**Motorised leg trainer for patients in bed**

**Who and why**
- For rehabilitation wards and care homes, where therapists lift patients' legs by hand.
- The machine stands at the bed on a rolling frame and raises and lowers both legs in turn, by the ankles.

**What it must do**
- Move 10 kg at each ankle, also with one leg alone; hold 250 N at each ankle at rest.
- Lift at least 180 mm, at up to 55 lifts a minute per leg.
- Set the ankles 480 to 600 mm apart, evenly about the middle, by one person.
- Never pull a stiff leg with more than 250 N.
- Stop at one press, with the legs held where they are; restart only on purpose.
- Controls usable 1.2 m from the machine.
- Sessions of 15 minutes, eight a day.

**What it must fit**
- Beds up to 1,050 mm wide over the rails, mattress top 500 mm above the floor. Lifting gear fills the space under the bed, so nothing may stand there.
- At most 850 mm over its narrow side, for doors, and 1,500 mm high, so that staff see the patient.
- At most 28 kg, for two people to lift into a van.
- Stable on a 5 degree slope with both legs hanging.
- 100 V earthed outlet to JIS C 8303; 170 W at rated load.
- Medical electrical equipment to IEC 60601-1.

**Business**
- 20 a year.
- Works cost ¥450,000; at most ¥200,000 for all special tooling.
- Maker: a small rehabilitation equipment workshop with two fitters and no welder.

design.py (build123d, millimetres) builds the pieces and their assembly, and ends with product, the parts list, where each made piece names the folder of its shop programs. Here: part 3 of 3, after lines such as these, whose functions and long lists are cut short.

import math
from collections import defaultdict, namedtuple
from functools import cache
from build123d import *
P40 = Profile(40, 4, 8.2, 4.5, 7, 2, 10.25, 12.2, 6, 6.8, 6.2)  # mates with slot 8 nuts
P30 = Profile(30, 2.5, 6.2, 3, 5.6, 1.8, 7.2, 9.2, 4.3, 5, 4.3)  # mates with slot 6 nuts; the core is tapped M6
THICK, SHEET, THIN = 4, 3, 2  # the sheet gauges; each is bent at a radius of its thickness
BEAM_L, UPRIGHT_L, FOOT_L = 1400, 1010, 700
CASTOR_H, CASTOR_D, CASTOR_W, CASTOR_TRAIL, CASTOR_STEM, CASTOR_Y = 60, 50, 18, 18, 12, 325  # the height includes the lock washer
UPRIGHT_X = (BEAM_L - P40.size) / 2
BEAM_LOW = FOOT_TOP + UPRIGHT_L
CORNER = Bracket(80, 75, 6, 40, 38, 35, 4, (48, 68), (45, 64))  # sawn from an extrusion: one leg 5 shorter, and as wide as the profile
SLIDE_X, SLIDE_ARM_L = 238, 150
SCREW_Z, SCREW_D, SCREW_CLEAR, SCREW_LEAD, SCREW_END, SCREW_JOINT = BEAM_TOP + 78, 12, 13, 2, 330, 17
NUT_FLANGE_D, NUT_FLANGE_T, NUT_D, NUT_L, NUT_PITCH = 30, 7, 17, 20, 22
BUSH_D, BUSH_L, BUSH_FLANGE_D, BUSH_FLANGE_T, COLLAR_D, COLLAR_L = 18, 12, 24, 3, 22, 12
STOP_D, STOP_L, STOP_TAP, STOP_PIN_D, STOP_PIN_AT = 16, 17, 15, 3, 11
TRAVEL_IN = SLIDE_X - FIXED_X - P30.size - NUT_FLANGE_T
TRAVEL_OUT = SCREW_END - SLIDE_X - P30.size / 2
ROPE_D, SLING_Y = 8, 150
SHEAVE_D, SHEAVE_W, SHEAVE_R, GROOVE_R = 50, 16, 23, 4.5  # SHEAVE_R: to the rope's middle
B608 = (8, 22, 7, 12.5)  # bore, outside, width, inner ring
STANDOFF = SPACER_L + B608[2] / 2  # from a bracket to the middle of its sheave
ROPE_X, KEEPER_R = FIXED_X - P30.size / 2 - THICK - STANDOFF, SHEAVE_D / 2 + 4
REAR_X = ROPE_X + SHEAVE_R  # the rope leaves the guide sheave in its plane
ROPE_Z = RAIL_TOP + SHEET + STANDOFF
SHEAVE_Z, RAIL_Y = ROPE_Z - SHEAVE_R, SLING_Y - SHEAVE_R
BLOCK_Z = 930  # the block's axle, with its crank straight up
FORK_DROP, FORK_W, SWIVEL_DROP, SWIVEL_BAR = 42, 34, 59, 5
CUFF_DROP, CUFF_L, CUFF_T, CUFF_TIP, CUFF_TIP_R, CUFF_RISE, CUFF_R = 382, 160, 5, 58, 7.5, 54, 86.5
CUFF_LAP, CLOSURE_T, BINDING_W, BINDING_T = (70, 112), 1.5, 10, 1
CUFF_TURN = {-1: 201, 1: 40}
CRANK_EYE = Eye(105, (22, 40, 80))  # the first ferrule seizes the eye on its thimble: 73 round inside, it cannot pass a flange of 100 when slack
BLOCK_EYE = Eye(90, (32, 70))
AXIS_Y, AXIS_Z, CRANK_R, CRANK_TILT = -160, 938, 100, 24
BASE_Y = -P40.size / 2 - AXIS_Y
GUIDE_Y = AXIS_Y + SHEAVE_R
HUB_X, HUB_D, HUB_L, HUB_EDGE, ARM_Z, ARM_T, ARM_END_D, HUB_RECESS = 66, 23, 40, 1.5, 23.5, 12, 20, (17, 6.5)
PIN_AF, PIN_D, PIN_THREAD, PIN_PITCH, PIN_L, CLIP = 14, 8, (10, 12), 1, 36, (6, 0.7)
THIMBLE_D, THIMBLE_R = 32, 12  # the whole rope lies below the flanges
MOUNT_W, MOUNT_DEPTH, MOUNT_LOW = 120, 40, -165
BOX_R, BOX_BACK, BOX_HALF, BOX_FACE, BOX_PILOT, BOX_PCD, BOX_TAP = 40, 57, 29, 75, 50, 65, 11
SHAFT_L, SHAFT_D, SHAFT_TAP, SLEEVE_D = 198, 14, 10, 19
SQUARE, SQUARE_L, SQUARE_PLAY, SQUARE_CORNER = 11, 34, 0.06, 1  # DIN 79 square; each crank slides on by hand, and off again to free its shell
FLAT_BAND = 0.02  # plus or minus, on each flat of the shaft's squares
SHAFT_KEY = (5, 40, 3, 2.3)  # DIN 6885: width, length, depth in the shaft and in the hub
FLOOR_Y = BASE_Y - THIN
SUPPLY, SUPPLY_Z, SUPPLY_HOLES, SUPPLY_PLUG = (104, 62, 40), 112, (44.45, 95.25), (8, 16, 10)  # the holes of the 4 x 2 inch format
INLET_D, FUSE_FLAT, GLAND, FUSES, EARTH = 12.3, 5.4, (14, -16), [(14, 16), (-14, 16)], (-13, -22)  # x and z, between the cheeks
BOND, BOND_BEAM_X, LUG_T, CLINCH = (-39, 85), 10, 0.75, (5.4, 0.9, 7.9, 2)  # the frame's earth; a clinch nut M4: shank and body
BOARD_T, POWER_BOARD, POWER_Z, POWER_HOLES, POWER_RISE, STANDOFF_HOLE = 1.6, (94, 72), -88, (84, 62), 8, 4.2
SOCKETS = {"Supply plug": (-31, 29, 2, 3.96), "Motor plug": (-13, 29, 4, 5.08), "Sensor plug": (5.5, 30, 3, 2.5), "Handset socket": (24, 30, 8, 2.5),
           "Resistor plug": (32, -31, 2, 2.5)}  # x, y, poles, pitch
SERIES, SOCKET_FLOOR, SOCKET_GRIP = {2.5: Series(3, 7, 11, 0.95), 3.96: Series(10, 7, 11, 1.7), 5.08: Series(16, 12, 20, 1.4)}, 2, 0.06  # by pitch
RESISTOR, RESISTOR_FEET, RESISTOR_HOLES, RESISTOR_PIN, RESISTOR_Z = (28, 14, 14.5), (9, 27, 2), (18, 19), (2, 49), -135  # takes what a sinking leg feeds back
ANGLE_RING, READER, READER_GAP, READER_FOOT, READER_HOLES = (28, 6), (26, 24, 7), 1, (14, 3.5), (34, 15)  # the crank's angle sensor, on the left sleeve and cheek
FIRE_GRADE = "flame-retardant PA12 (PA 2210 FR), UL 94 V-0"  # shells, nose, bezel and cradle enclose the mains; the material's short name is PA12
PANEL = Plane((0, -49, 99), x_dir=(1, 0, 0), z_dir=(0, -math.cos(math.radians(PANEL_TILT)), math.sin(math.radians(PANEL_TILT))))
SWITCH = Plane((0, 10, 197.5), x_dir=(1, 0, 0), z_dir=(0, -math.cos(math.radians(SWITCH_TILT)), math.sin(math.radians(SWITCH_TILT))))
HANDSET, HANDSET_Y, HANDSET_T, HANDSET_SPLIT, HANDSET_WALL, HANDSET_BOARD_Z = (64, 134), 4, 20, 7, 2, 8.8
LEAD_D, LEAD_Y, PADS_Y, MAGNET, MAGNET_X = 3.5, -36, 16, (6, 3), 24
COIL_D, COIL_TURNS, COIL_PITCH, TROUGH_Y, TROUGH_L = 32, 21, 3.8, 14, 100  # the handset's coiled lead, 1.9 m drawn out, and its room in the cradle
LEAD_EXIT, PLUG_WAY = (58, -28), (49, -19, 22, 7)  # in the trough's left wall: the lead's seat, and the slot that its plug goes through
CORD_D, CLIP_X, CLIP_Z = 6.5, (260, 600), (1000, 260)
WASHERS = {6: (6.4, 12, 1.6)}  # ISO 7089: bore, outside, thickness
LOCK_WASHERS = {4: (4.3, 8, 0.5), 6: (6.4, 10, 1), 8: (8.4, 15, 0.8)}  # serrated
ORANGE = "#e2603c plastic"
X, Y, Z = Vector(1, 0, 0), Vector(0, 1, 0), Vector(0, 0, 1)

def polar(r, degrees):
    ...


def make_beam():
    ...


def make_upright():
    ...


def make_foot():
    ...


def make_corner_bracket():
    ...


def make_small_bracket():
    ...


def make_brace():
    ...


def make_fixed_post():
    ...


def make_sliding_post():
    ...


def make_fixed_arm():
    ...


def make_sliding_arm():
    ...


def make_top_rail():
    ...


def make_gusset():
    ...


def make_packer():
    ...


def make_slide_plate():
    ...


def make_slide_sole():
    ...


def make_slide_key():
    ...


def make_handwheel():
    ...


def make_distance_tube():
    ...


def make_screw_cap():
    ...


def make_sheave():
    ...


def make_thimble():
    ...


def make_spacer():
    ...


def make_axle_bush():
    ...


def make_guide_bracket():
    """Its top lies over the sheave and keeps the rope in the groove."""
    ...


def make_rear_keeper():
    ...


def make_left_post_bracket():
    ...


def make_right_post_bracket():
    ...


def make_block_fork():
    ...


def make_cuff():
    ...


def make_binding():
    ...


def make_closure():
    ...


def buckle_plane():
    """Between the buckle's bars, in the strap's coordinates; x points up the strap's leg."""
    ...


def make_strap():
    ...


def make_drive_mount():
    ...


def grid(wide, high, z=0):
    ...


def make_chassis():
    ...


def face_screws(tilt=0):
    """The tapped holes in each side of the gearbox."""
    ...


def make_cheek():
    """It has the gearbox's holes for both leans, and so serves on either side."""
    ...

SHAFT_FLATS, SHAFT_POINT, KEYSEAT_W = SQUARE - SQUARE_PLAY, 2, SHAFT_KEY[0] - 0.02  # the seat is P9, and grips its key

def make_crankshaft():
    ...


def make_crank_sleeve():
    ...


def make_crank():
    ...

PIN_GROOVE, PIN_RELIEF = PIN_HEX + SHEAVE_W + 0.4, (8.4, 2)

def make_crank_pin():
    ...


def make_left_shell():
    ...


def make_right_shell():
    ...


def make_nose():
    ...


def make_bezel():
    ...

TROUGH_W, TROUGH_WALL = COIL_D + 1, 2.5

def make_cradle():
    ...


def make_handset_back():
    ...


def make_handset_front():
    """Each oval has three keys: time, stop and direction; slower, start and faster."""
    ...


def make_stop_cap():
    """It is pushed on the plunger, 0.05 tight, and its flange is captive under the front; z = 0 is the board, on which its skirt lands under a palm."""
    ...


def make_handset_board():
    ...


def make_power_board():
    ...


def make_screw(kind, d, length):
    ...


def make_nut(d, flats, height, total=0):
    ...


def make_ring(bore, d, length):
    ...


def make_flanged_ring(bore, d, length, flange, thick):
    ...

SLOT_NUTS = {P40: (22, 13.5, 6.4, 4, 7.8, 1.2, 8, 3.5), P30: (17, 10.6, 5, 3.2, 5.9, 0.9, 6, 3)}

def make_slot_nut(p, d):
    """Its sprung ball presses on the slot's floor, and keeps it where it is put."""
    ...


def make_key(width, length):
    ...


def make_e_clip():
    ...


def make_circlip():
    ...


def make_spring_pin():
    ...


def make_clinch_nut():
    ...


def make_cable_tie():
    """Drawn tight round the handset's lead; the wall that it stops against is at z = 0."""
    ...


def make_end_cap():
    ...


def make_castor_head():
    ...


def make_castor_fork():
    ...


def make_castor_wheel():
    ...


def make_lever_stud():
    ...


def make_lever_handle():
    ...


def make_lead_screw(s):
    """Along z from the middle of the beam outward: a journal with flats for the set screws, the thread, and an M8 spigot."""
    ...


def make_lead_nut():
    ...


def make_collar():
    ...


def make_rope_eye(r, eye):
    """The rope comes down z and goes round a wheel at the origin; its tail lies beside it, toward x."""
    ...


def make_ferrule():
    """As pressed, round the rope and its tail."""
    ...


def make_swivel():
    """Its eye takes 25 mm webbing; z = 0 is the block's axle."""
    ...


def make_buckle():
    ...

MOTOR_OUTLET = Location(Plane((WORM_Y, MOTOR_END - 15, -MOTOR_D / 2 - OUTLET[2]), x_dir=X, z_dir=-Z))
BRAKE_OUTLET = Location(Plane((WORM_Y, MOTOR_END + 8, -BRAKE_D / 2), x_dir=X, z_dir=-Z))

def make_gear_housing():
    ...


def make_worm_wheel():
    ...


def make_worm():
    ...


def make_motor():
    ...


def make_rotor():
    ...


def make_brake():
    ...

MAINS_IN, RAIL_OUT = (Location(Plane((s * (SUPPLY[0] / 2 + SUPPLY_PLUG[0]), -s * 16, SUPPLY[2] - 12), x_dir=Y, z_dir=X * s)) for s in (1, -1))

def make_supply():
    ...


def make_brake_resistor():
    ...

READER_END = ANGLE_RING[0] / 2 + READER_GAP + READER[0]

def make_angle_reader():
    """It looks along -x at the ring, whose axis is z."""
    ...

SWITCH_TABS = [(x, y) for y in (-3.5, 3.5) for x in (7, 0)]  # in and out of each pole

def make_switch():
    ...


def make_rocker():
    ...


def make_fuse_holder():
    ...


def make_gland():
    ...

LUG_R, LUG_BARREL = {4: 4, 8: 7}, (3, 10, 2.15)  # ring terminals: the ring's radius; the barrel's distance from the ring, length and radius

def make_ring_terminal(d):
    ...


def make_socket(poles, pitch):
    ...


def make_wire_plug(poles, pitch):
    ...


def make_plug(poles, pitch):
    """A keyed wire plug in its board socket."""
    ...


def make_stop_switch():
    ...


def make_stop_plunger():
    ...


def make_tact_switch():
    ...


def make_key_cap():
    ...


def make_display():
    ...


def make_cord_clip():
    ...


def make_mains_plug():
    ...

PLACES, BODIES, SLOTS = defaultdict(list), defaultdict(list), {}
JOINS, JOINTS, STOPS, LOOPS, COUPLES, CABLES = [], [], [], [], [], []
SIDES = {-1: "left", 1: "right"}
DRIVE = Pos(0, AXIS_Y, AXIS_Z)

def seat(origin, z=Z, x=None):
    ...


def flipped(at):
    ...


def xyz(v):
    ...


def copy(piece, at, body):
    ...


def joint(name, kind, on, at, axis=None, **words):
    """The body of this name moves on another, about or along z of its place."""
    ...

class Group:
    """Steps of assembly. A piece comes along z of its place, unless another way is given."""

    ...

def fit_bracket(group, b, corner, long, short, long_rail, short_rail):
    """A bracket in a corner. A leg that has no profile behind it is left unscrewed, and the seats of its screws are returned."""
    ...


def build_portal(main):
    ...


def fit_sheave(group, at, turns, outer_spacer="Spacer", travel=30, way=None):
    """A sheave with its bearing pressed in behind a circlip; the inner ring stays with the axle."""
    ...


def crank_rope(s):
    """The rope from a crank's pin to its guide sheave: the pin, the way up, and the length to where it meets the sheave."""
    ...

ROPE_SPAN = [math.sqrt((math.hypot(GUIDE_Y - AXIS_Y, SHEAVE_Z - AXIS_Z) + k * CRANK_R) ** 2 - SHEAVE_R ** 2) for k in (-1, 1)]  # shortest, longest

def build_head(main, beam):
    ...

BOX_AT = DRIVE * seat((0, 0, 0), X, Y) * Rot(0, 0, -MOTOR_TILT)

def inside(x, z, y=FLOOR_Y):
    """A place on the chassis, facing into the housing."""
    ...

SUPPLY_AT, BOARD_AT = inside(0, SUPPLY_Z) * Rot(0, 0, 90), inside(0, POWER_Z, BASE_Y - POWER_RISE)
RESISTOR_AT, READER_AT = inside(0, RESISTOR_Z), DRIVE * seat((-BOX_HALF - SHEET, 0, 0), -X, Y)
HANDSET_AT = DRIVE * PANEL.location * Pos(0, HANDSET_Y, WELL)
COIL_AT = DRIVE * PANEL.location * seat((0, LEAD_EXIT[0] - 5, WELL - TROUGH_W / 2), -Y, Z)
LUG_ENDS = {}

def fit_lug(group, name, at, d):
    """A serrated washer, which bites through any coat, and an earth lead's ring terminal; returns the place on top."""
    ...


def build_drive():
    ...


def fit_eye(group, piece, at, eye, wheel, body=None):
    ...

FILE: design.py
def build_sling(main, s):
    """The rope's two eyes, the block and its cuff; returns the cuff's middle."""
    side, (pin, up, length) = SIDES[s], crank_rope(s)
    eye = seat(pin, up, X.cross(up))
    fit_eye(main, "Crank eye", eye, CRANK_EYE, f"Thimble-{1 + (s > 0)}", f"{side} eye")
    travel = [round(end - length, 1) + k * 0.1 for end, k in zip(ROPE_SPAN, (-1, 1))]
    joint(f"{side} eye", "slide", f"{side} guide sheave", eye, -up, range=travel)
    LOOPS.append({"between": [f"{side} eye", "crank"], "at": xyz(pin), "axis": xyz(X)})

    block = Pos(s * (SLIDE_X + SHEAVE_R), SLING_Y, BLOCK_Z + length - ROPE_SPAN[0])
    hang = block * Rot(0, 0, CUFF_TURN[s]) * Pos(0, 0, -SWIVEL_DROP - CUFF_DROP) * Rot(90, 0, 0)
    cuff, sling, fork = Group(f"{side} cuff", f"{side} sling"), Group(f"{side} sling", f"{side} sling"), Group(f"{side} block", f"{side} block")
    pad = cuff.put("Cuff", hang)
    JOINS.append([cuff.put("Closure", hang, CUFF_L), pad, "sew"])
    for end in (-1, 1):
        JOINS.append([cuff.put("Binding", hang * Pos(0, 0, end * (CUFF_L - BINDING_W) / 2), 15, hang.z_axis.direction * end), pad, "sew"])
    swivel, buckle = sling.step([copy("Swivel", block * Rot(0, 0, CUFF_TURN[s] + 90), sling.body), copy("Buckle", hang * buckle_plane().location, sling.body)])
    strap = sling.put("Strap", hang, in_place="threaded")
    sling.take(cuff, Z, 60)
    JOINS.append([strap, pad, "sew"])
    # The strap is threaded through the swivel's eye; the buckle's cam grips one end, and the other is sewn into a loop round its rear bar
    JOINS.extend([[strap, swivel, "tie"], [strap, buckle, "tie"]])
    fork.put("Block fork", block)
    fork.take(sling, -Z, 20)
    floor = block * Pos(0, 0, THIN - FORK_DROP)
    fork.put("Washer M6", floor, 60, body=sling.body)
    fork.put("Lock nut M6", floor * Pos(0, 0, WASHERS[6][2]), 60, body=sling.body)
    axle = block * Rot(-90, 0, 0)
    wheel = fit_sheave(fork, axle, f"{side} block", travel=45, way=Z)
    fork.screw("Button screw M8x40", flipped(axle * Pos(0, 0, -STANDOFF - THIN)))
    fork.put("Lock nut M8", axle * Pos(0, 0, STANDOFF + THIN), 20)
    fit_eye(fork, "Block eye", seat(block.position, Z, X * s), BLOCK_EYE, wheel)
    main.take(fork, Y, 150)
    drop = Vector(block.position.X, SLING_Y, SHEAVE_Z)
    joint(f"{side} block", "cord", f"{side} carriage", Pos(drop), -Z, range=[-travel[1] - TRAVEL_OUT, TRAVEL_IN - travel[0]])
    joint(f"{side} sling", "hinge", f"{side} block", block)
    COUPLES.append({"follows": f"{side} block", "drive": f"{side} eye", "ratio": -1, "cable": True})

    meets, diagonal = pin + up * length, SHEAVE_R * math.sqrt(0.5)
    rope = [(f"{side} eye", pin + up * CRANK_EYE.length, up), (f"{side} guide sheave", meets, up),
            ("frame", (s * ROPE_X, GUIDE_Y - diagonal, SHEAVE_Z + diagonal), Y + Z), ("frame", (s * ROPE_X, GUIDE_Y, ROPE_Z), Y),
            ("frame", (s * (REAR_X - SHEAVE_R), RAIL_Y, ROPE_Z), Y), ("frame", (s * (REAR_X - diagonal), RAIL_Y + diagonal, ROPE_Z), Y + X * s),
            ("frame", (s * REAR_X, SLING_Y, ROPE_Z), X * s), (f"{side} carriage", (s * SLIDE_X, SLING_Y, ROPE_Z), X * s),
            (f"{side} carriage", (s * (SLIDE_X + diagonal), SLING_Y, SHEAVE_Z + diagonal), X * s - Z), (f"{side} carriage", drop, -Z),
            (f"{side} block", block.position + Z * BLOCK_EYE.length, -Z)]
    CABLES.append({"d": ROPE_D, "finish": ORANGE, "through": [[body, xyz(p), xyz(way.normalized())] for body, p, way in rope]})
    return hang.position


def lead(d, colour, points, at=DRIVE):
    """A cable on the frame, smoothly through these points."""
    points = [(at * Pos(p)).position if isinstance(p, tuple) else p.position for p in points]
    ways = [(b - a).normalized() for a, b in zip(points, points[1:])]
    CABLES.append({"d": d, "finish": f"{colour} plastic", "through": [["frame", xyz(p), xyz((a + b).normalized())] for p, a, b in zip(points, ways[:1] + ways, ways + ways[-1:])]})

def build_wiring(main, beam, upright):
    clips, back, low = [], P40.size / 2, BEAM_LOW + P40.size / 2
    for rail_, at in [*[(beam, seat((x, back, low), Y, -Z)) for x in CLIP_X], *[(upright, seat((UPRIGHT_X, back, z), Y, -X)) for z in CLIP_Z]]:
        main.put("Cord clip", at, 15)
        main.slot_screw("Button screw M4x12", at * Rot(0, 0, 90), 2.4, rail_)
        clips += [at * Pos(11.5, k, CORD_D / 2 + 1.2) for k in (24, 8, -8, -24)]
    bond = seat((BOND_BEAM_X, 0, BEAM_LOW), -Z, -X)
    main.slot_screw("Button screw M8x12", bond, BEAM_LOW - fit_lug(main, "beam", bond, 8).position.Z, beam)
    lead(2.4, "green", [LUG_ENDS["beam"], LUG_ENDS["beam"] * Pos(12, 0, 3), (BOND[0] + 3, -7, BEAM_LOW - 30), LUG_ENDS["mount"] * Pos(15, 0, 1), LUG_ENDS["mount"]], Pos())
    plug = seat((UPRIGHT_X + 70, FOOT_L / 2 - 60, 13), -Y, X)
    main.put("Mains plug", plug, 30, Z)
    gland = inside(*GLAND)
    out = gland.position
    lead(CORD_D, "ivory", [*[gland * Pos(0, 0, z) for z in (10, -24, -32)], (out.X + 18, 36, out.Z + 1), (out.X + 50, 42, out.Z + 12), (98, 36, 975), (76, 30, 1070), (100, 30, 1110),
                           (200, 28, 1114), *clips, (UPRIGHT_X + 5, 48, 170), (UPRIGHT_X + 55, 110, 40), (UPRIGHT_X + 70, 190, 10), plug * Pos(0, 0, 60), plug * Pos(0, 0, 46)], Pos())

    # The mains runs up the right side of the housing, with sleeved terminals; all that carries 24 V or less runs down the left
    end, switch, mains_in, rail_out = (GLAND[0], FLOOR_Y - 10, GLAND[1]), DRIVE * SWITCH.location, SUPPLY_AT * MAINS_IN, SUPPLY_AT * RAIL_OUT
    pole = lambda plug, x, y=0, run=8: [plug * Pos(x, y, z) for z in (0, run)]
    for k, (colour, (x, z)) in enumerate(zip(("brown", "blue"), FUSES)):
        tabs, apart = [switch * Pos(*tab, -19) * Rot(180, 0, 0) for tab in SWITCH_TABS[2 * k:2 * k + 2]], 3 * k
        lead(2.4, colour, [end, (14 - 8 * k, 110, -13), (14 - 20 * k, 98, -2), (x, 100, z - 6), (x, BASE_Y - 33, z - 4)])
        lead(2.4, colour, [(x, BASE_Y - 33, z), (x, 98, z + 4), (16 - 8 * k, 90 + apart, 38), (38, 86 + apart, 62), (42, 78 + apart, 120), (41, 50 + apart, 160 + apart), (27, 27 + apart, 168 + apart),
                           *pole(tabs[0], 0, run=6)[::-1]])
        lead(2.4, colour, [*pole(tabs[1], 0, run=8), (22, 24 + apart, 163 + apart), (38, 48 + apart, 168 + apart), (36, 88, 184 + apart), (22 - apart, 104, 188), *pole(mains_in, -4 + 4 * k)[::-1]])
    lead(2.4, "green", [end, (13, 119, -10), (7, 123, 0), (2, 130, -1), LUG_ENDS["cord"]])
    lead(2.4, "green", [LUG_ENDS["supply"], LUG_ENDS["supply"] * Pos(6, 0, 4), (-4, 118, 8), (2, 112, 34), (26, 112, 48), (38, 114, 66), (38, 116, 160), (28, 116, 186), *pole(mains_in, 4)[::-1]])

    def socket(name, k=0, rise=(0, 8)):
        x, y, poles, pitch = SOCKETS[name]
        return [BOARD_AT * Pos(x + k * pitch, y, BOARD_T + SERIES[pitch].plug_h + z) for z in rise]
    motor, brake = BOX_AT * MOTOR_OUTLET, BOX_AT * BRAKE_OUTLET
    for k, colour in enumerate(("red", "black")):
        apart = 3.2 * k
        lead(2.8, colour, [*socket("Supply plug", k - 0.5), (-40 + apart, 102, -44), (-43 + apart, 110, 0), (-42 + apart, 110 + apart, 36), (-30, 110 + apart, 45), *pole(rail_out, 4 * k - 2, run=5)[::-1]])
        lead(2.8, colour, [*socket("Motor plug", k - 1.5), (-28, 94 - apart, -56), (-42, 92 - apart, -30), (-42, 90 - apart, 60), (-45, 68 - apart, 135), *pole(motor, 2 - 4 * k, -2, 5)[::-1]])
        lead(1.6, "white", [*socket("Motor plug", k + 0.5, (0, 12)), (-24, 85 - apart / 2, -58), (-45, 84 - apart / 2, -30), (-45.5, 92 - apart / 2, 60), (-40, 84 - apart / 2, 160),
                            *pole(brake, 2 - 4 * k)[::-1]])
        pin = lambda out, rise=0: RESISTOR_AT * Pos((2 * k - 1) * (RESISTOR_PIN[1] / 2 + out), 0, RESISTOR[2] / 2 + rise)
        over = [(12, 110, RESISTOR_Z + 4), (-20, 113, RESISTOR_Z)] if k == 0 else [(38, 114, RESISTOR_Z + 2)]
        lead(1.6, "white", [*socket("Resistor plug", k - 0.5, (0, 5)), *over, pin(9, 9), pin(5, 1), pin(0)])
    lead(3, "grey", [*socket("Sensor plug", rise=(0, 18)), (-16, 78, -62), (-38, 72, -40), (-38, 62, -10), *[READER_AT * Pos(READER_END + k, 0, READER[2] / 2) for k in (8, 0)]])
    wall, entry = DRIVE * PANEL.location * seat((-TROUGH_W / 2, *LEAD_EXIT), -X, Y), HANDSET_AT * Pos(0, LEAD_Y)
    coil = [COIL_AT * Pos(*polar((COIL_D - LEAD_D) / 2, 90 * k), COIL_PITCH * k / 4) for k in range(-1, 4 * COIL_TURNS - 2)]
    lead(LEAD_D, "grey", [*socket("Handset socket", rise=(0, 22)), (0, 66, -66), (-36, 44, -52), (-45, 26, 0), (-45, 16, 60), (-43, 10, 112), wall * Pos(-5, 3, 20),
                          *[wall * Pos(0, 0, z) for z in (9, 3, -3)], *coil, entry * Pos(-6, 2, -16), *[entry * Pos(0, 0, z) for z in (-5, 1, 5)]])
    lead(1.5, "grey", [entry * Pos(0, 0, 5), entry * Pos(0, 8, 6), HANDSET_AT * Pos(0, PADS_Y - 8, 5), HANDSET_AT * Pos(0, PADS_Y, HANDSET_BOARD_Z)])


if __name__ == "__main__":
    main = Group("trainer")
    beam, uprights = build_portal(main)
    build_head(main, beam)
    main.take(build_drive(), -Y, 80)
    for s in SIDES:
        for at in fit_bracket(main, CORNER, (s * MOUNT_W / 2, 0, BEAM_LOW), X * s, -Z, beam, None):
            main.screw("Cap screw M6x20", at)
            main.put("Lock nut M6", flipped(at * Pos(0, 0, -CORNER.t - SHEET)), 15)
    cuffs = [build_sling(main, s) for s in SIDES]
    build_wiring(main, beam, uprights[1])

    def copies(name, piece):
        return [at * piece for at in PLACES[name]]

    assembly = Compound(children=[
        *copies("Beam", make_beam()),  # Beam
        *copies("Upright", make_upright()),  # Upright
        *copies("Foot", make_foot()),  # Foot
        *copies("Corner bracket", make_corner_bracket()),  # Corner bracket
        *copies("Small bracket", make_small_bracket()),  # Small bracket
        *copies("Brace", make_brace()),  # Brace
        *copies("Fixed post", make_fixed_post()),  # Fixed post
        *copies("Sliding post", make_sliding_post()),  # Sliding post
        *copies("Fixed arm", make_fixed_arm()),  # Fixed arm
        *copies("Sliding arm", make_sliding_arm()),  # Sliding arm
        *copies("Top rail", make_top_rail()),  # Top rail
        *copies("Gusset", make_gusset()),  # Gusset
        *copies("Packer", make_packer()),  # Packer
        *copies("Slide plate", make_slide_plate()),  # Slide plate
        *copies("Slide sole", make_slide_sole()),  # Slide sole
        *copies("Slide key", make_slide_key()),  # Slide key
        *copies("Handwheel", make_handwheel()),  # Handwheel
        *copies("Distance tube", make_distance_tube()),  # Distance tube
        *copies("Screw cap", make_screw_cap()),  # Screw cap
        *copies("Sheave", make_sheave()),  # Sheave
        *copies("Thimble", make_thimble()),  # Thimble
        *copies("Spacer", make_spacer()),  # Spacer
        *copies("Axle bush", make_axle_bush()),  # Axle bush
        *copies("Guide bracket", make_guide_bracket()),  # Guide bracket
        *copies("Rear keeper", make_rear_keeper()),  # Rear keeper
        *copies("Left post bracket", make_left_post_bracket()),  # Left post bracket
        *copies("Right post bracket", make_right_post_bracket()),  # Right post bracket
        *copies("Block fork", make_block_fork()),  # Block fork
        *copies("Cuff", make_cuff()),  # Cuff
        *copies("Binding", make_binding()),  # Binding
        *copies("Strap", make_strap()),  # Strap
        *copies("Drive mount", make_drive_mount()),  # Drive mount
        *copies("Chassis", make_chassis()),  # Chassis
        *copies("Cheek", make_cheek()),  # Cheek
        *copies("Crankshaft", make_crankshaft()),  # Crankshaft
        *copies("Crank sleeve", make_crank_sleeve()),  # Crank sleeve
        *copies("Crank", make_crank()),  # Crank
        *copies("Crank pin", make_crank_pin()),  # Crank pin
        *copies("Left shell", make_left_shell()),  # Left shell
        *copies("Right shell", make_right_shell()),  # Right shell
        *copies("Nose", make_nose()),  # Nose
        *copies("Bezel", make_bezel()),  # Bezel
        *copies("Cradle", make_cradle()),  # Cradle
        *copies("Handset back", make_handset_back()),  # Handset back
        *copies("Handset front", make_handset_front()),  # Handset front
        *copies("Stop cap", make_stop_cap()),  # Stop cap
        *copies("Handset board", make_handset_board()),  # Handset board
        *copies("Power board", make_power_board()),  # Power board
        *copies("End cap", make_end_cap()),  # End cap
        *copies("Castor head", make_castor_head()),  # Castor head
        *copies("Castor fork", make_castor_fork()),  # Castor fork
        *copies("Castor wheel", make_castor_wheel()),  # Castor wheel
        *copies("Lever stud", make_lever_stud()),  # Lever stud
        *copies("Lever handle", make_lever_handle()),  # Lever handle
        *copies("Collar", make_collar()),  # Collar
        *copies("Swivel", make_swivel()),  # Swivel
        *copies("Buckle", make_buckle()),  # Buckle
        *copies("Closure", make_closure()),  # Closure
        *copies("Gear housing", make_gear_housing()),  # Gear housing
        *copies("Worm wheel", make_worm_wheel()),  # Worm wheel
        *copies("Worm", make_worm()),  # Worm
        *copies("Motor", make_motor()),  # Motor
        *copies("Rotor", make_rotor()),  # Rotor
        *copies("Brake", make_brake()),  # Brake
        *copies("Rocker", make_rocker()),  # Rocker
        *copies("Fuse holder", make_fuse_holder()),  # Fuse holder
        *copies("Ring terminal M4", make_ring_terminal(4)),  # Ring terminal M4
        *copies("Ring terminal M8", make_ring_terminal(8)),  # Ring terminal M8
        *copies("Cable tie", make_cable_tie()),  # Cable tie
        *copies("Display", make_display()),  # Display
        *copies("Cord clip", make_cord_clip()),  # Cord clip
        *copies("Mains plug", make_mains_plug()),  # Mains plug
        *copies("Power supply", make_supply()),  # Power supply
        *copies("Brake resistor", make_brake_resistor()),  # Brake resistor
        *copies("Angle ring", make_ring(SLEEVE_D + 0.1, *ANGLE_RING)),  # Angle ring
        *copies("Angle reader", make_angle_reader()),  # Angle reader
        *copies("Mains switch", make_switch()),  # Mains switch
        *copies("Cable gland", make_gland()),  # Cable gland
        *copies("Key switch", make_tact_switch()),  # Key switch
        *copies("Key cap", make_key_cap()),  # Key cap
        *copies("Stop switch", make_stop_switch()),  # Stop switch
        *copies("Stop plunger", make_stop_plunger()),  # Stop plunger
        *copies("Supply plug", make_plug(*SOCKETS["Supply plug"][2:])),  # Supply plug
        *copies("Motor plug", make_plug(*SOCKETS["Motor plug"][2:])),  # Motor plug
        *copies("Handset socket", make_socket(*SOCKETS["Handset socket"][2:])),  # Handset socket
        *copies("Handset plug", make_wire_plug(*SOCKETS["Handset socket"][2:])),  # Handset plug
        *copies("Sensor plug", make_plug(*SOCKETS["Sensor plug"][2:])),  # Sensor plug
        *copies("Resistor plug", make_plug(*SOCKETS["Resistor plug"][2:])),  # Resistor plug
        *copies("Left lead screw", make_lead_screw(-1)),  # Left lead screw
        *copies("Right lead screw", make_lead_screw(1)),  # Right lead screw
        *copies("Left lead nut", make_lead_nut()),  # Left lead nut
        *copies("Right lead nut", make_lead_nut()),  # Right lead nut
        *copies("Bush", make_flanged_ring(SCREW_D, BUSH_D, BUSH_L, BUSH_FLANGE_D, BUSH_FLANGE_T)),  # Bush
        *copies("Crank eye", make_rope_eye(THIMBLE_R, CRANK_EYE)),  # Crank eye
        *copies("Block eye", make_rope_eye(SHEAVE_R, BLOCK_EYE)),  # Block eye
        *copies("Ferrule", make_ferrule()),  # Ferrule
        *copies("Inner ring 608", make_ring(B608[0], B608[3], B608[2])),  # Inner ring 608
        *copies("Outer ring 608", make_ring(B608[3] + 0.06, *B608[1:3])),  # Outer ring 608
        *copies("Key 5x40", make_key(*SHAFT_KEY[:2])),  # Key 5x40
        *copies("Retaining clip", make_e_clip()),  # Retaining clip
        *copies("Circlip", make_circlip()),  # Circlip
        *copies("Spring pin", make_spring_pin()),  # Spring pin
        *copies("Magnet 6x3", make_ring(0, *MAGNET)),  # Magnet 6x3
        *copies("Standoff M3x8", make_ring(3, STANDOFF_HOLE, POWER_RISE)),  # Standoff M3x8
        *copies("Stud M4x12", make_ring(0, 4, 12)),  # Stud M4x12
        *copies("Clinch nut M4", make_clinch_nut()),  # Clinch nut M4
        *copies("Slot 8 nut M4", make_slot_nut(P40, 4)),  # Slot 8 nut M4
        *copies("Slot 8 nut M6", make_slot_nut(P40, 6)),  # Slot 8 nut M6
        *copies("Slot 8 nut M8", make_slot_nut(P40, 8)),  # Slot 8 nut M8
        *copies("Slot 6 nut M6", make_slot_nut(P30, 6)),  # Slot 6 nut M6
        *copies("Nut M4", make_nut(4, 7, 3.2)),  # Nut M4
        *copies("Lock nut M6", make_nut(6, 10, 5.2, 7)),  # Lock nut M6
        *copies("Lock nut M8", make_nut(8, 13, 6.8, 9.2)),  # Lock nut M8
        *copies("Thin nut M12x1.5", make_nut(12, 18, 6)),  # Thin nut M12x1.5
        *copies("Washer M6", make_ring(*WASHERS[6])),  # Washer M6
        *copies("Lock washer M4", make_ring(*LOCK_WASHERS[4])),  # Lock washer M4
        *copies("Lock washer M6", make_ring(*LOCK_WASHERS[6])),  # Lock washer M6
        *copies("Lock washer M8", make_ring(*LOCK_WASHERS[8])),  # Lock washer M8
        *copies("Thick washer M5", make_ring(5.3, 15, 2)),  # Thick washer M5
        *copies("Cap screw M4x25", make_screw("ISO4762", 4, 25)),  # Cap screw M4x25
        *copies("Cap screw M5x16", make_screw("ISO4762", 5, 16)),  # Cap screw M5x16
        *copies("Cap screw M6x12", make_screw("ISO4762", 6, 12)),  # Cap screw M6x12
        *copies("Cap screw M6x14", make_screw("ISO4762", 6, 14)),  # Cap screw M6x14
        *copies("Cap screw M6x16", make_screw("ISO4762", 6, 16)),  # Cap screw M6x16
        *copies("Cap screw M6x20", make_screw("ISO4762", 6, 20)),  # Cap screw M6x20
        *copies("Cap screw M6x30", make_screw("ISO4762", 6, 30)),  # Cap screw M6x30
        *copies("Cap screw M6x40", make_screw("ISO4762", 6, 40)),  # Cap screw M6x40
        *copies("Low screw M6x12", make_screw("LOW", 6, 12)),  # Low screw M6x12
        *copies("Button screw M4x12", make_screw("ISO7380", 4, 12)),  # Button screw M4x12
        *copies("Button screw M5x10", make_screw("ISO7380", 5, 10)),  # Button screw M5x10
        *copies("Button screw M8x12", make_screw("ISO7380", 8, 12)),  # Button screw M8x12
        *copies("Button screw M8x40", make_screw("ISO7380", 8, 40)),  # Button screw M8x40
        *copies("Countersunk screw M4x20", make_screw("ISO10642", 4, 20)),  # Countersunk screw M4x20
        *copies("Countersunk screw M6x20", make_screw("ISO10642", 6, 20)),  # Countersunk screw M6x20
        *copies("Pan screw M3x4", make_screw("ISO7045", 3, 4)),  # Pan screw M3x4
        *copies("Pan screw M3x6", make_screw("ISO7045", 3, 6)),  # Pan screw M3x6
        *copies("Pan screw M4x10", make_screw("ISO7045", 4, 10)),  # Pan screw M4x10
        *copies("Set screw M6x6", make_screw("ISO4026", 6, 6)),  # Set screw M6x6
        *copies("Set screw M6x8", make_screw("ISO4026", 6, 8)),  # Set screw M6x8
        *copies("Tapping screw 2.9x13", make_screw("TAPPING", 2.9, 13)),  # Tapping screw 2.9x13
        *copies("Tapping screw 3.5x13", make_screw("TAPPING", 3.5, 13)),  # Tapping screw 3.5x13
    ])

    def made(material, finish, *names, **words):
        return {name: {"folder": name.lower().replace(" ", "_"), "material": material, "finish": finish, **words} for name in names}

    def bought(name, material, finish, grams, **words):
        return {"bought": name, "material": material, "finish": finish, "grams": grams, **words}

    def thread(male, d, pitch, start, end, x=0, y=0):
        return {"male": male, "d": d, "pitch": pitch, "from": [x, y, start], "to": [x, y, end]}

    standards = {"Cap screw": "ISO4762", "Button screw": "ISO7380", "Countersunk screw": "ISO10642", "Pan screw": "ISO7045", "Set screw": "ISO4026", "Tapping screw": "TAPPING",
                 "Lock nut": "ISO7040", "Nut": "ISO4032", "Thin nut": "ISO4035", "Washer": "ISO7089", "Magnet": "MAGNET", "Standoff": "STANDOFF", "Stud": "STUD", "Clinch nut": "CLINCH"}
    castor, lever = "swivel castor 50 x 18, height 59, stem M8 x 12, brake, 40 kg", "adjustable clamping lever M6 x 20, lever 63 mm"
    motor = "worm gearbox size 30, 50 : 1, hollow shaft 14, oil-filled and sealed, with DC motor 24 V 120 W 2800 rpm, 14 A to start, and spring-applied brake 0.5 N m"
    switch, key = "rocker switch 250 V 6 A, 2-pole, 21 x 15", "tact switch 6 x 6 with round cap 9 mm, 12 V 50 mA"
    stop = "PCB push switch 5.8 x 5.8, momentary, two changeover poles, 30 V 0.1 A"
    lead_screws = {"Left": "lead screw Tr12 x 2 right hand with flanged nut, ends machined", "Right": "lead screw Tr12 x 2 left hand with flanged nut, ends machined"}
    white, silver = "#e6e4ee paint", "#c9cad4 paint"

    product = {
        "name": "Rehabilitation leg trainer",
        "yearly": 20,
        "pieces": {
            **made("aluminium 6063-T6", "aluminium", "Beam", "Upright", "Foot", "Fixed post", "Sliding post", "Fixed arm", "Sliding arm", "Top rail", "Corner bracket", "Small bracket"),
            **made("aluminium 6061-T6", "aluminium", "Slide plate", "Screw cap"),
            **made("aluminium 6061-T6", "black paint", "Crank", threads=[thread(False, PIN_THREAD[0], PIN_PITCH, ARM_Z, ARM_Z + ARM_T, CRANK_R)]),
            **made("aluminium 5052-H32", "aluminium", "Gusset", "Packer", "Guide bracket", "Left post bracket", "Right post bracket"),
            **made("aluminium 5052-H32", white, "Drive mount"),
            **made("aluminium A356", "chrome", "Handwheel"),
            **made("steel DC01", "zinc steel", "Brace", "Rear keeper", "Chassis"),
            **made("mild steel S235", "zinc steel", "Cheek"),
            **made("stainless steel 304", "stainless steel", "Block fork"),
            **made("stainless steel 303", "stainless steel", "Spacer", "Axle bush", "Crank sleeve", "Distance tube"),
            **made("stainless steel 303", "stainless steel", "Crank pin", threads=[thread(True, PIN_THREAD[0], PIN_PITCH, -PIN_RELIEF[1], -PIN_THREAD[1])]),
            **made("steel C45", "steel", "Crankshaft"),
            **made("acetal (POM)", "white plastic", "Sheave", "Slide sole", "Slide key"),
            **made("acetal (POM)", ORANGE, "Thimble"),
            **made("PA12", white, "Handset back", "Handset front", "Stop cap"),
            **made("PA12", white, "Left shell", "Right shell", grade=FIRE_GRADE),
            **made("PA12", "#18201f paint", "Nose", grade=FIRE_GRADE),
            **made("PA12", "#1f4f8f paint", "Bezel", grade=FIRE_GRADE),
            **made("PA12", silver, "Cradle", grade=FIRE_GRADE),
            **made("FR4", "green plastic", "Power board", "Handset board"),
            **made("fabric", "black fabric", "Cuff"),
            **made("fabric", "#1c2226 fabric", "Strap"),
            **made("fabric", "#4a4c48 fabric", "Binding"),
            **{name: {"bought": f"{standards[kind]} {size}", "finish": "zinc steel"} for name in PLACES for kind, _, size in [name.rpartition(" ")] if kind in standards},
            **{f"{ring} ring 608": {"bought": "BEARING 608"} for ring in ("Inner", "Outer")},
            **{f"Slot {int(p.slot)} nut M{d}": bought(f"T-slot nut for profile, slot {int(p.slot)}, M{d}, drop-in with ball, steel", "mild steel", "zinc steel", grams,
                                                     threads=[thread(False, d, pitch, SLOT_NUTS[p][5], -SLOT_NUTS[p][2])])
               for p, d, pitch, grams in ((P40, 4, 0.7, 14), (P40, 6, 1, 13), (P40, 8, 1.25, 12), (P30, 6, 1, 6))},
            "Key 5x40": bought("parallel key DIN6885 A 5 x 5 x 40, steel C45", "steel C45", "steel", 7.6),
            **{f"{side} lead screw": bought(name, "steel C45", "blackened steel", 290, threads=[thread(True, 8, 1.25, SCREW_END, SCREW_END + STOP_TAP)]) for side, name in lead_screws.items()},
            **{f"{side} lead nut": bought(name, "brass", "brass", 54, threads=[thread(False, 4, 0.7, 0, NUT_FLANGE_T, s * NUT_PITCH / 2) for s in SIDES]) for side, name in lead_screws.items()},
            **{name: bought(f"keyed wire-to-board {'socket' if 'socket' in name else 'plug with socket'}, {poles} poles, pitch {pitch}, {SERIES[pitch].amps} A", "PA6", "white plastic", 10 if pitch > 5 else 2)
               for name, (*_, poles, pitch) in SOCKETS.items()},
            "Handset plug": bought("keyed wire plug, 8 poles, pitch 2.5, 3 A", "PA6", "white plastic", 1),
            **{f"Lock washer M{d}": bought(f"serrated lock washer M{d}, {outside} x {t}", "spring steel", "zinc steel", round(0.006 * t * (outside ** 2 - d ** 2), 2)) for d, (_, outside, t) in LOCK_WASHERS.items()},
            **{f"Ring terminal M{d}": bought(f"insulated earth lug M{d}, 0.75 mm2", "copper", "tin", 1) for d in LUG_R},
            "Low screw M6x12": bought("extra low head socket screw M6 x 12, head 10 x 1.5", "alloy steel 42CrMo4", "zinc steel", 3, threads=[thread(True, 6, 1, 0, -12)]),
            "Circlip": bought("bore circlip DIN 472 22 x 1, groove 23 x 1.1", "spring steel", "blackened steel", 1),
            "Spring pin": bought("slotted spring pin ISO 8752 3 x 16, heavy duty, 6.32 kN", "spring steel", "blackened steel", 0.5, flexible=True),
            "Cable tie": bought("nylon cable tie, 2.5 wide, closed round a lead of 3.5", "PA6", "white plastic", 0.15),
            "Thick washer M5": bought("thick washer DIN7349 M5, 15 x 2", "steel C45", "zinc steel", 2.4),
            "Retaining clip": {"bought": f"DIN6799 {CLIP[0]}"},
            "Cable gland": {"bought": "GLAND M12", "finish": "light grey plastic"},
            "End cap": bought("end cap for profile 40 x 40, with barbed push-in pin", "PA6", "black plastic", 6),
            "Castor head": bought(castor, "mild steel", "zinc steel", 35, threads=[thread(True, 8, 1.25, 0, CASTOR_STEM)]),
            "Castor fork": bought(castor, "mild steel", "zinc steel", 65),
            "Castor wheel": bought(castor, "PP", "black rubber", 40),
            "Lever stud": bought(lever, "mild steel", "blackened steel", 20, threads=[thread(True, 6, 1, 0, -20)]),
            "Lever handle": bought(lever, "zinc", "#e2603c paint", 55),
            "Bush": bought("sintered bronze flanged bush 12 x 18 x 12", "sintered bronze", "bronze", 15),
            "Collar": bought("shaft collar DIN705 A 12", "mild steel", "zinc steel", 24,
                             threads=[{"male": False, "d": 6, "pitch": 1, "from": [SCREW_D / 2, 0, COLLAR_L / 2], "to": [COLLAR_D / 2, 0, COLLAR_L / 2]}]),
            "Crank eye": bought("sewn eye of braided polyester rope 8 mm, small", "fabric", ORANGE, 11),
            "Block eye": bought("sewn eye of braided polyester rope 8 mm, large", "fabric", ORANGE, 12),
            "Ferrule": bought("aluminium ferrule for 8 mm fibre rope, 10 long, pressed, in a shrink sleeve", "aluminium", ORANGE, 2),
            "Swivel": bought("swivel eye for 25 mm webbing, stud M6", "brass", "nickel", 22, threads=[thread(True, 6, 1, THIN - FORK_DROP, THIN - FORK_DROP + 10)]),
            "Buckle": bought("cam buckle for 25 mm webbing, 250 kg", "zinc", "zinc steel", 45),
            "Closure": bought("hook and loop tape 100 mm", "fabric", "black fabric", 4),
            "Gear housing": bought(motor, "aluminium A380", "aluminium", 820,
                                   threads=[thread(False, 6, 1, s * BOX_HALF, s * (BOX_HALF - BOX_TAP), x, y) for s in SIDES for x, y in face_screws()]),
            "Worm wheel": bought(motor, "phosphor bronze", "steel", 300),
            "Worm": bought(motor, "case-hardening steel 16MnCr5", "steel", 80),
            "Motor": bought(motor, "mild steel", "black paint", 1050),
            "Rotor": bought(motor, "mild steel", "steel", 450),
            "Brake": bought(motor, "mild steel", "zinc steel", 200),
            "Power supply": bought("enclosed medical power supply 24 V 200 W, 8.4 A, 2 x MOPP, shrouded plugs, 104 x 62 x 40", "aluminium", "aluminium", 300,
                                   threads=[thread(False, 3, 0.5, 0, 2.6, x, y) for y, x in grid(*SUPPLY_HOLES)]),
            "Brake resistor": bought("aluminium-housed wirewound resistor 10 ohm, rated 25 W, 28 x 27 x 14.5", "aluminium", "aluminium", 14),
            "Angle ring": bought("bonded ring magnet 28 x 19.1 x 6, magnetised across its diameter", "mild steel", "black paint", 12),
            "Angle reader": bought("off-axis Hall angle sensor, absolute over 360 degrees, analogue, 5 V 10 mA, potted, with three-core lead", "PBT-GF30", "black plastic", 7),
            "Mains switch": bought(switch, "PA6", "black plastic", 4),
            "Rocker": bought(switch, "PA6", "#a3202c plastic", 1),
            "Fuse holder": bought("panel fuse holder 5 x 20, 250 V, with fuse T3.15A", "PBT-GF30", "black plastic", 6, threads=[thread(True, 12, 1.5, 0, -11)]),
            "Key switch": bought(key, "PA6", "black plastic", 0.3),
            "Key cap": bought(key, "ABS", "#dcdae8 plastic", 0.4),
            "Stop switch": bought(stop, "PA6", "black plastic", 0.4),
            "Stop plunger": bought(stop, "acetal (POM)", "white plastic", 0.1),
            "Display": bought("LCD module 8 x 2, I2C, 5 V 1 mA, 52 x 20", "glass", "#39432a plastic", 9),
            "Cord clip": bought("nylon P-clip for 6.5 mm cord", "PA6", "white plastic", 1),
            "Mains plug": bought("moulded mains plug JIS C 8303 with earth pin, 125 V 7 A", "PVC", "ivory plastic", 35),
        },
        "bodies": dict(BODIES),
        "joins": JOINS,
        "joints": JOINTS,
        "stops": STOPS,
        "loops": LOOPS,
        "couples": COUPLES,
        # Running, the gearbox, 50 : 1, passes on 60% of the motor's 0.41 N m at its rated 6.3 A and of 0.53 N m at 8 A: 12 and 15.5 N m.
        # From rest it passes on 33%, so the board lets 13.9 A through for up to a second: 0.95 N m at the motor, and again 15.5 N m at the crank.
        # One cuff alone with 10 kg and its sling asks 10.1 N m, and 11.5 N m with the sheaves' friction: it starts at mid-lift with 10.4 A.
        # The crank is a toggle near the top of the lift, so the processor limits the rope's pull, which it works out from current and crank angle:
        # it stops at 150 N, or at 50 N more than at mid-lift. With a second leg of 10 kg helping, a stiff leg is pulled with 225 N at most.
        # The worm is not relied on to lock: the brake holds 25 N m at the crank, and stops it from full speed in about 20 degrees.
        "drives": [{"joint": "crank", "by": ["Motor-1", "Rotor-1"], "rated": 12, "peak": 15.5, "speed": 330, "brake": True}],
        "tools": [{"on": f"Cuff-{k}", "at": xyz(at), "payload_kg": 10} for k, at in enumerate(cuffs, 1)],
        "carries": [{"on": [f"Cuff-{k}"], "newtons": 100} for k in (1, 2)],
        # Mains, 100 V 2.2 A at most: plug, cord, gland; live and neutral each by a fuse T3.15A and a pole of the rocker switch to the supply.
        # Earth: cord to its own stud in the chassis, and on to the supply; a second stud bonds the mount, and by a lead the beam.
        # 24 V 8.4 A, from the supply to J1 of the power board: fuse, H-bridge with a limit of 13.9 A, a relay and J2 of 16 A, and two cores of 1.5 mm2 to the motor.
        # The bridge is on for a third of the time at a start, which takes 5 A from the supply.
        # A second relay feeds the brake's coil, 0.25 A, by J2 and two cores of its own.
        # What a sinking leg feeds back, 3 W on average and 30 W at most, goes by J5 and two cores into the brake resistor: a chopper lets in 2.6 A from 25.5 V on.
        # 5 V 25 mA, from the power board's regulator: J3 and the coiled eight-core lead to the handset (processor, keys, display); J4 and a three-core lead to the crank's angle sensor.
        # Stop: both relays' coil current runs through that lead and the stop key, and then through the start key or the brake relay's own holding contact.
        # The stop key, a broken lead or the rocker opens the motor's circuit and drops the brake; they stay so, however often stop is pressed, until the start key is.
        "cables": CABLES,
        "order": main.steps,
        "show": [{"move": {"left lever": 90, "right lever": 90}, "seconds": 0.5}, {"move": {"handwheel": 3600}, "seconds": 1.5},
                 {"move": {"left lever": 0, "right lever": 0}, "seconds": 0.5}, {"move": {"crank": 720}, "seconds": 4, "steady": True}],
        "beside": ["Mains plug-1"],
        "tolerances": {"Crankshaft": {"general": "ISO 2768-mK",
                                      "features": [{"at": [*xyz(polar(SHAFT_FLATS / 2, 90 * k)), s * (SHAFT_L - SQUARE_L) / 2], "place": FLAT_BAND} for s in SIDES for k in range(4)]}},
        "spec": {"grams": 21000, "volts": 100, "watts": 170,  # the mass is an estimate; the watts are drawn at the motor's rated load
                 "loads": [{"on": f"Cuff-{k}", "newtons": 250, "way": [0, 0, -1]} for k in (1, 2)],
                 "work": [{"drive": "handwheel", "by": "hand", "out": "right carriage", "travel": TRAVEL_IN + TRAVEL_OUT, "newtons": 100}]},
    }
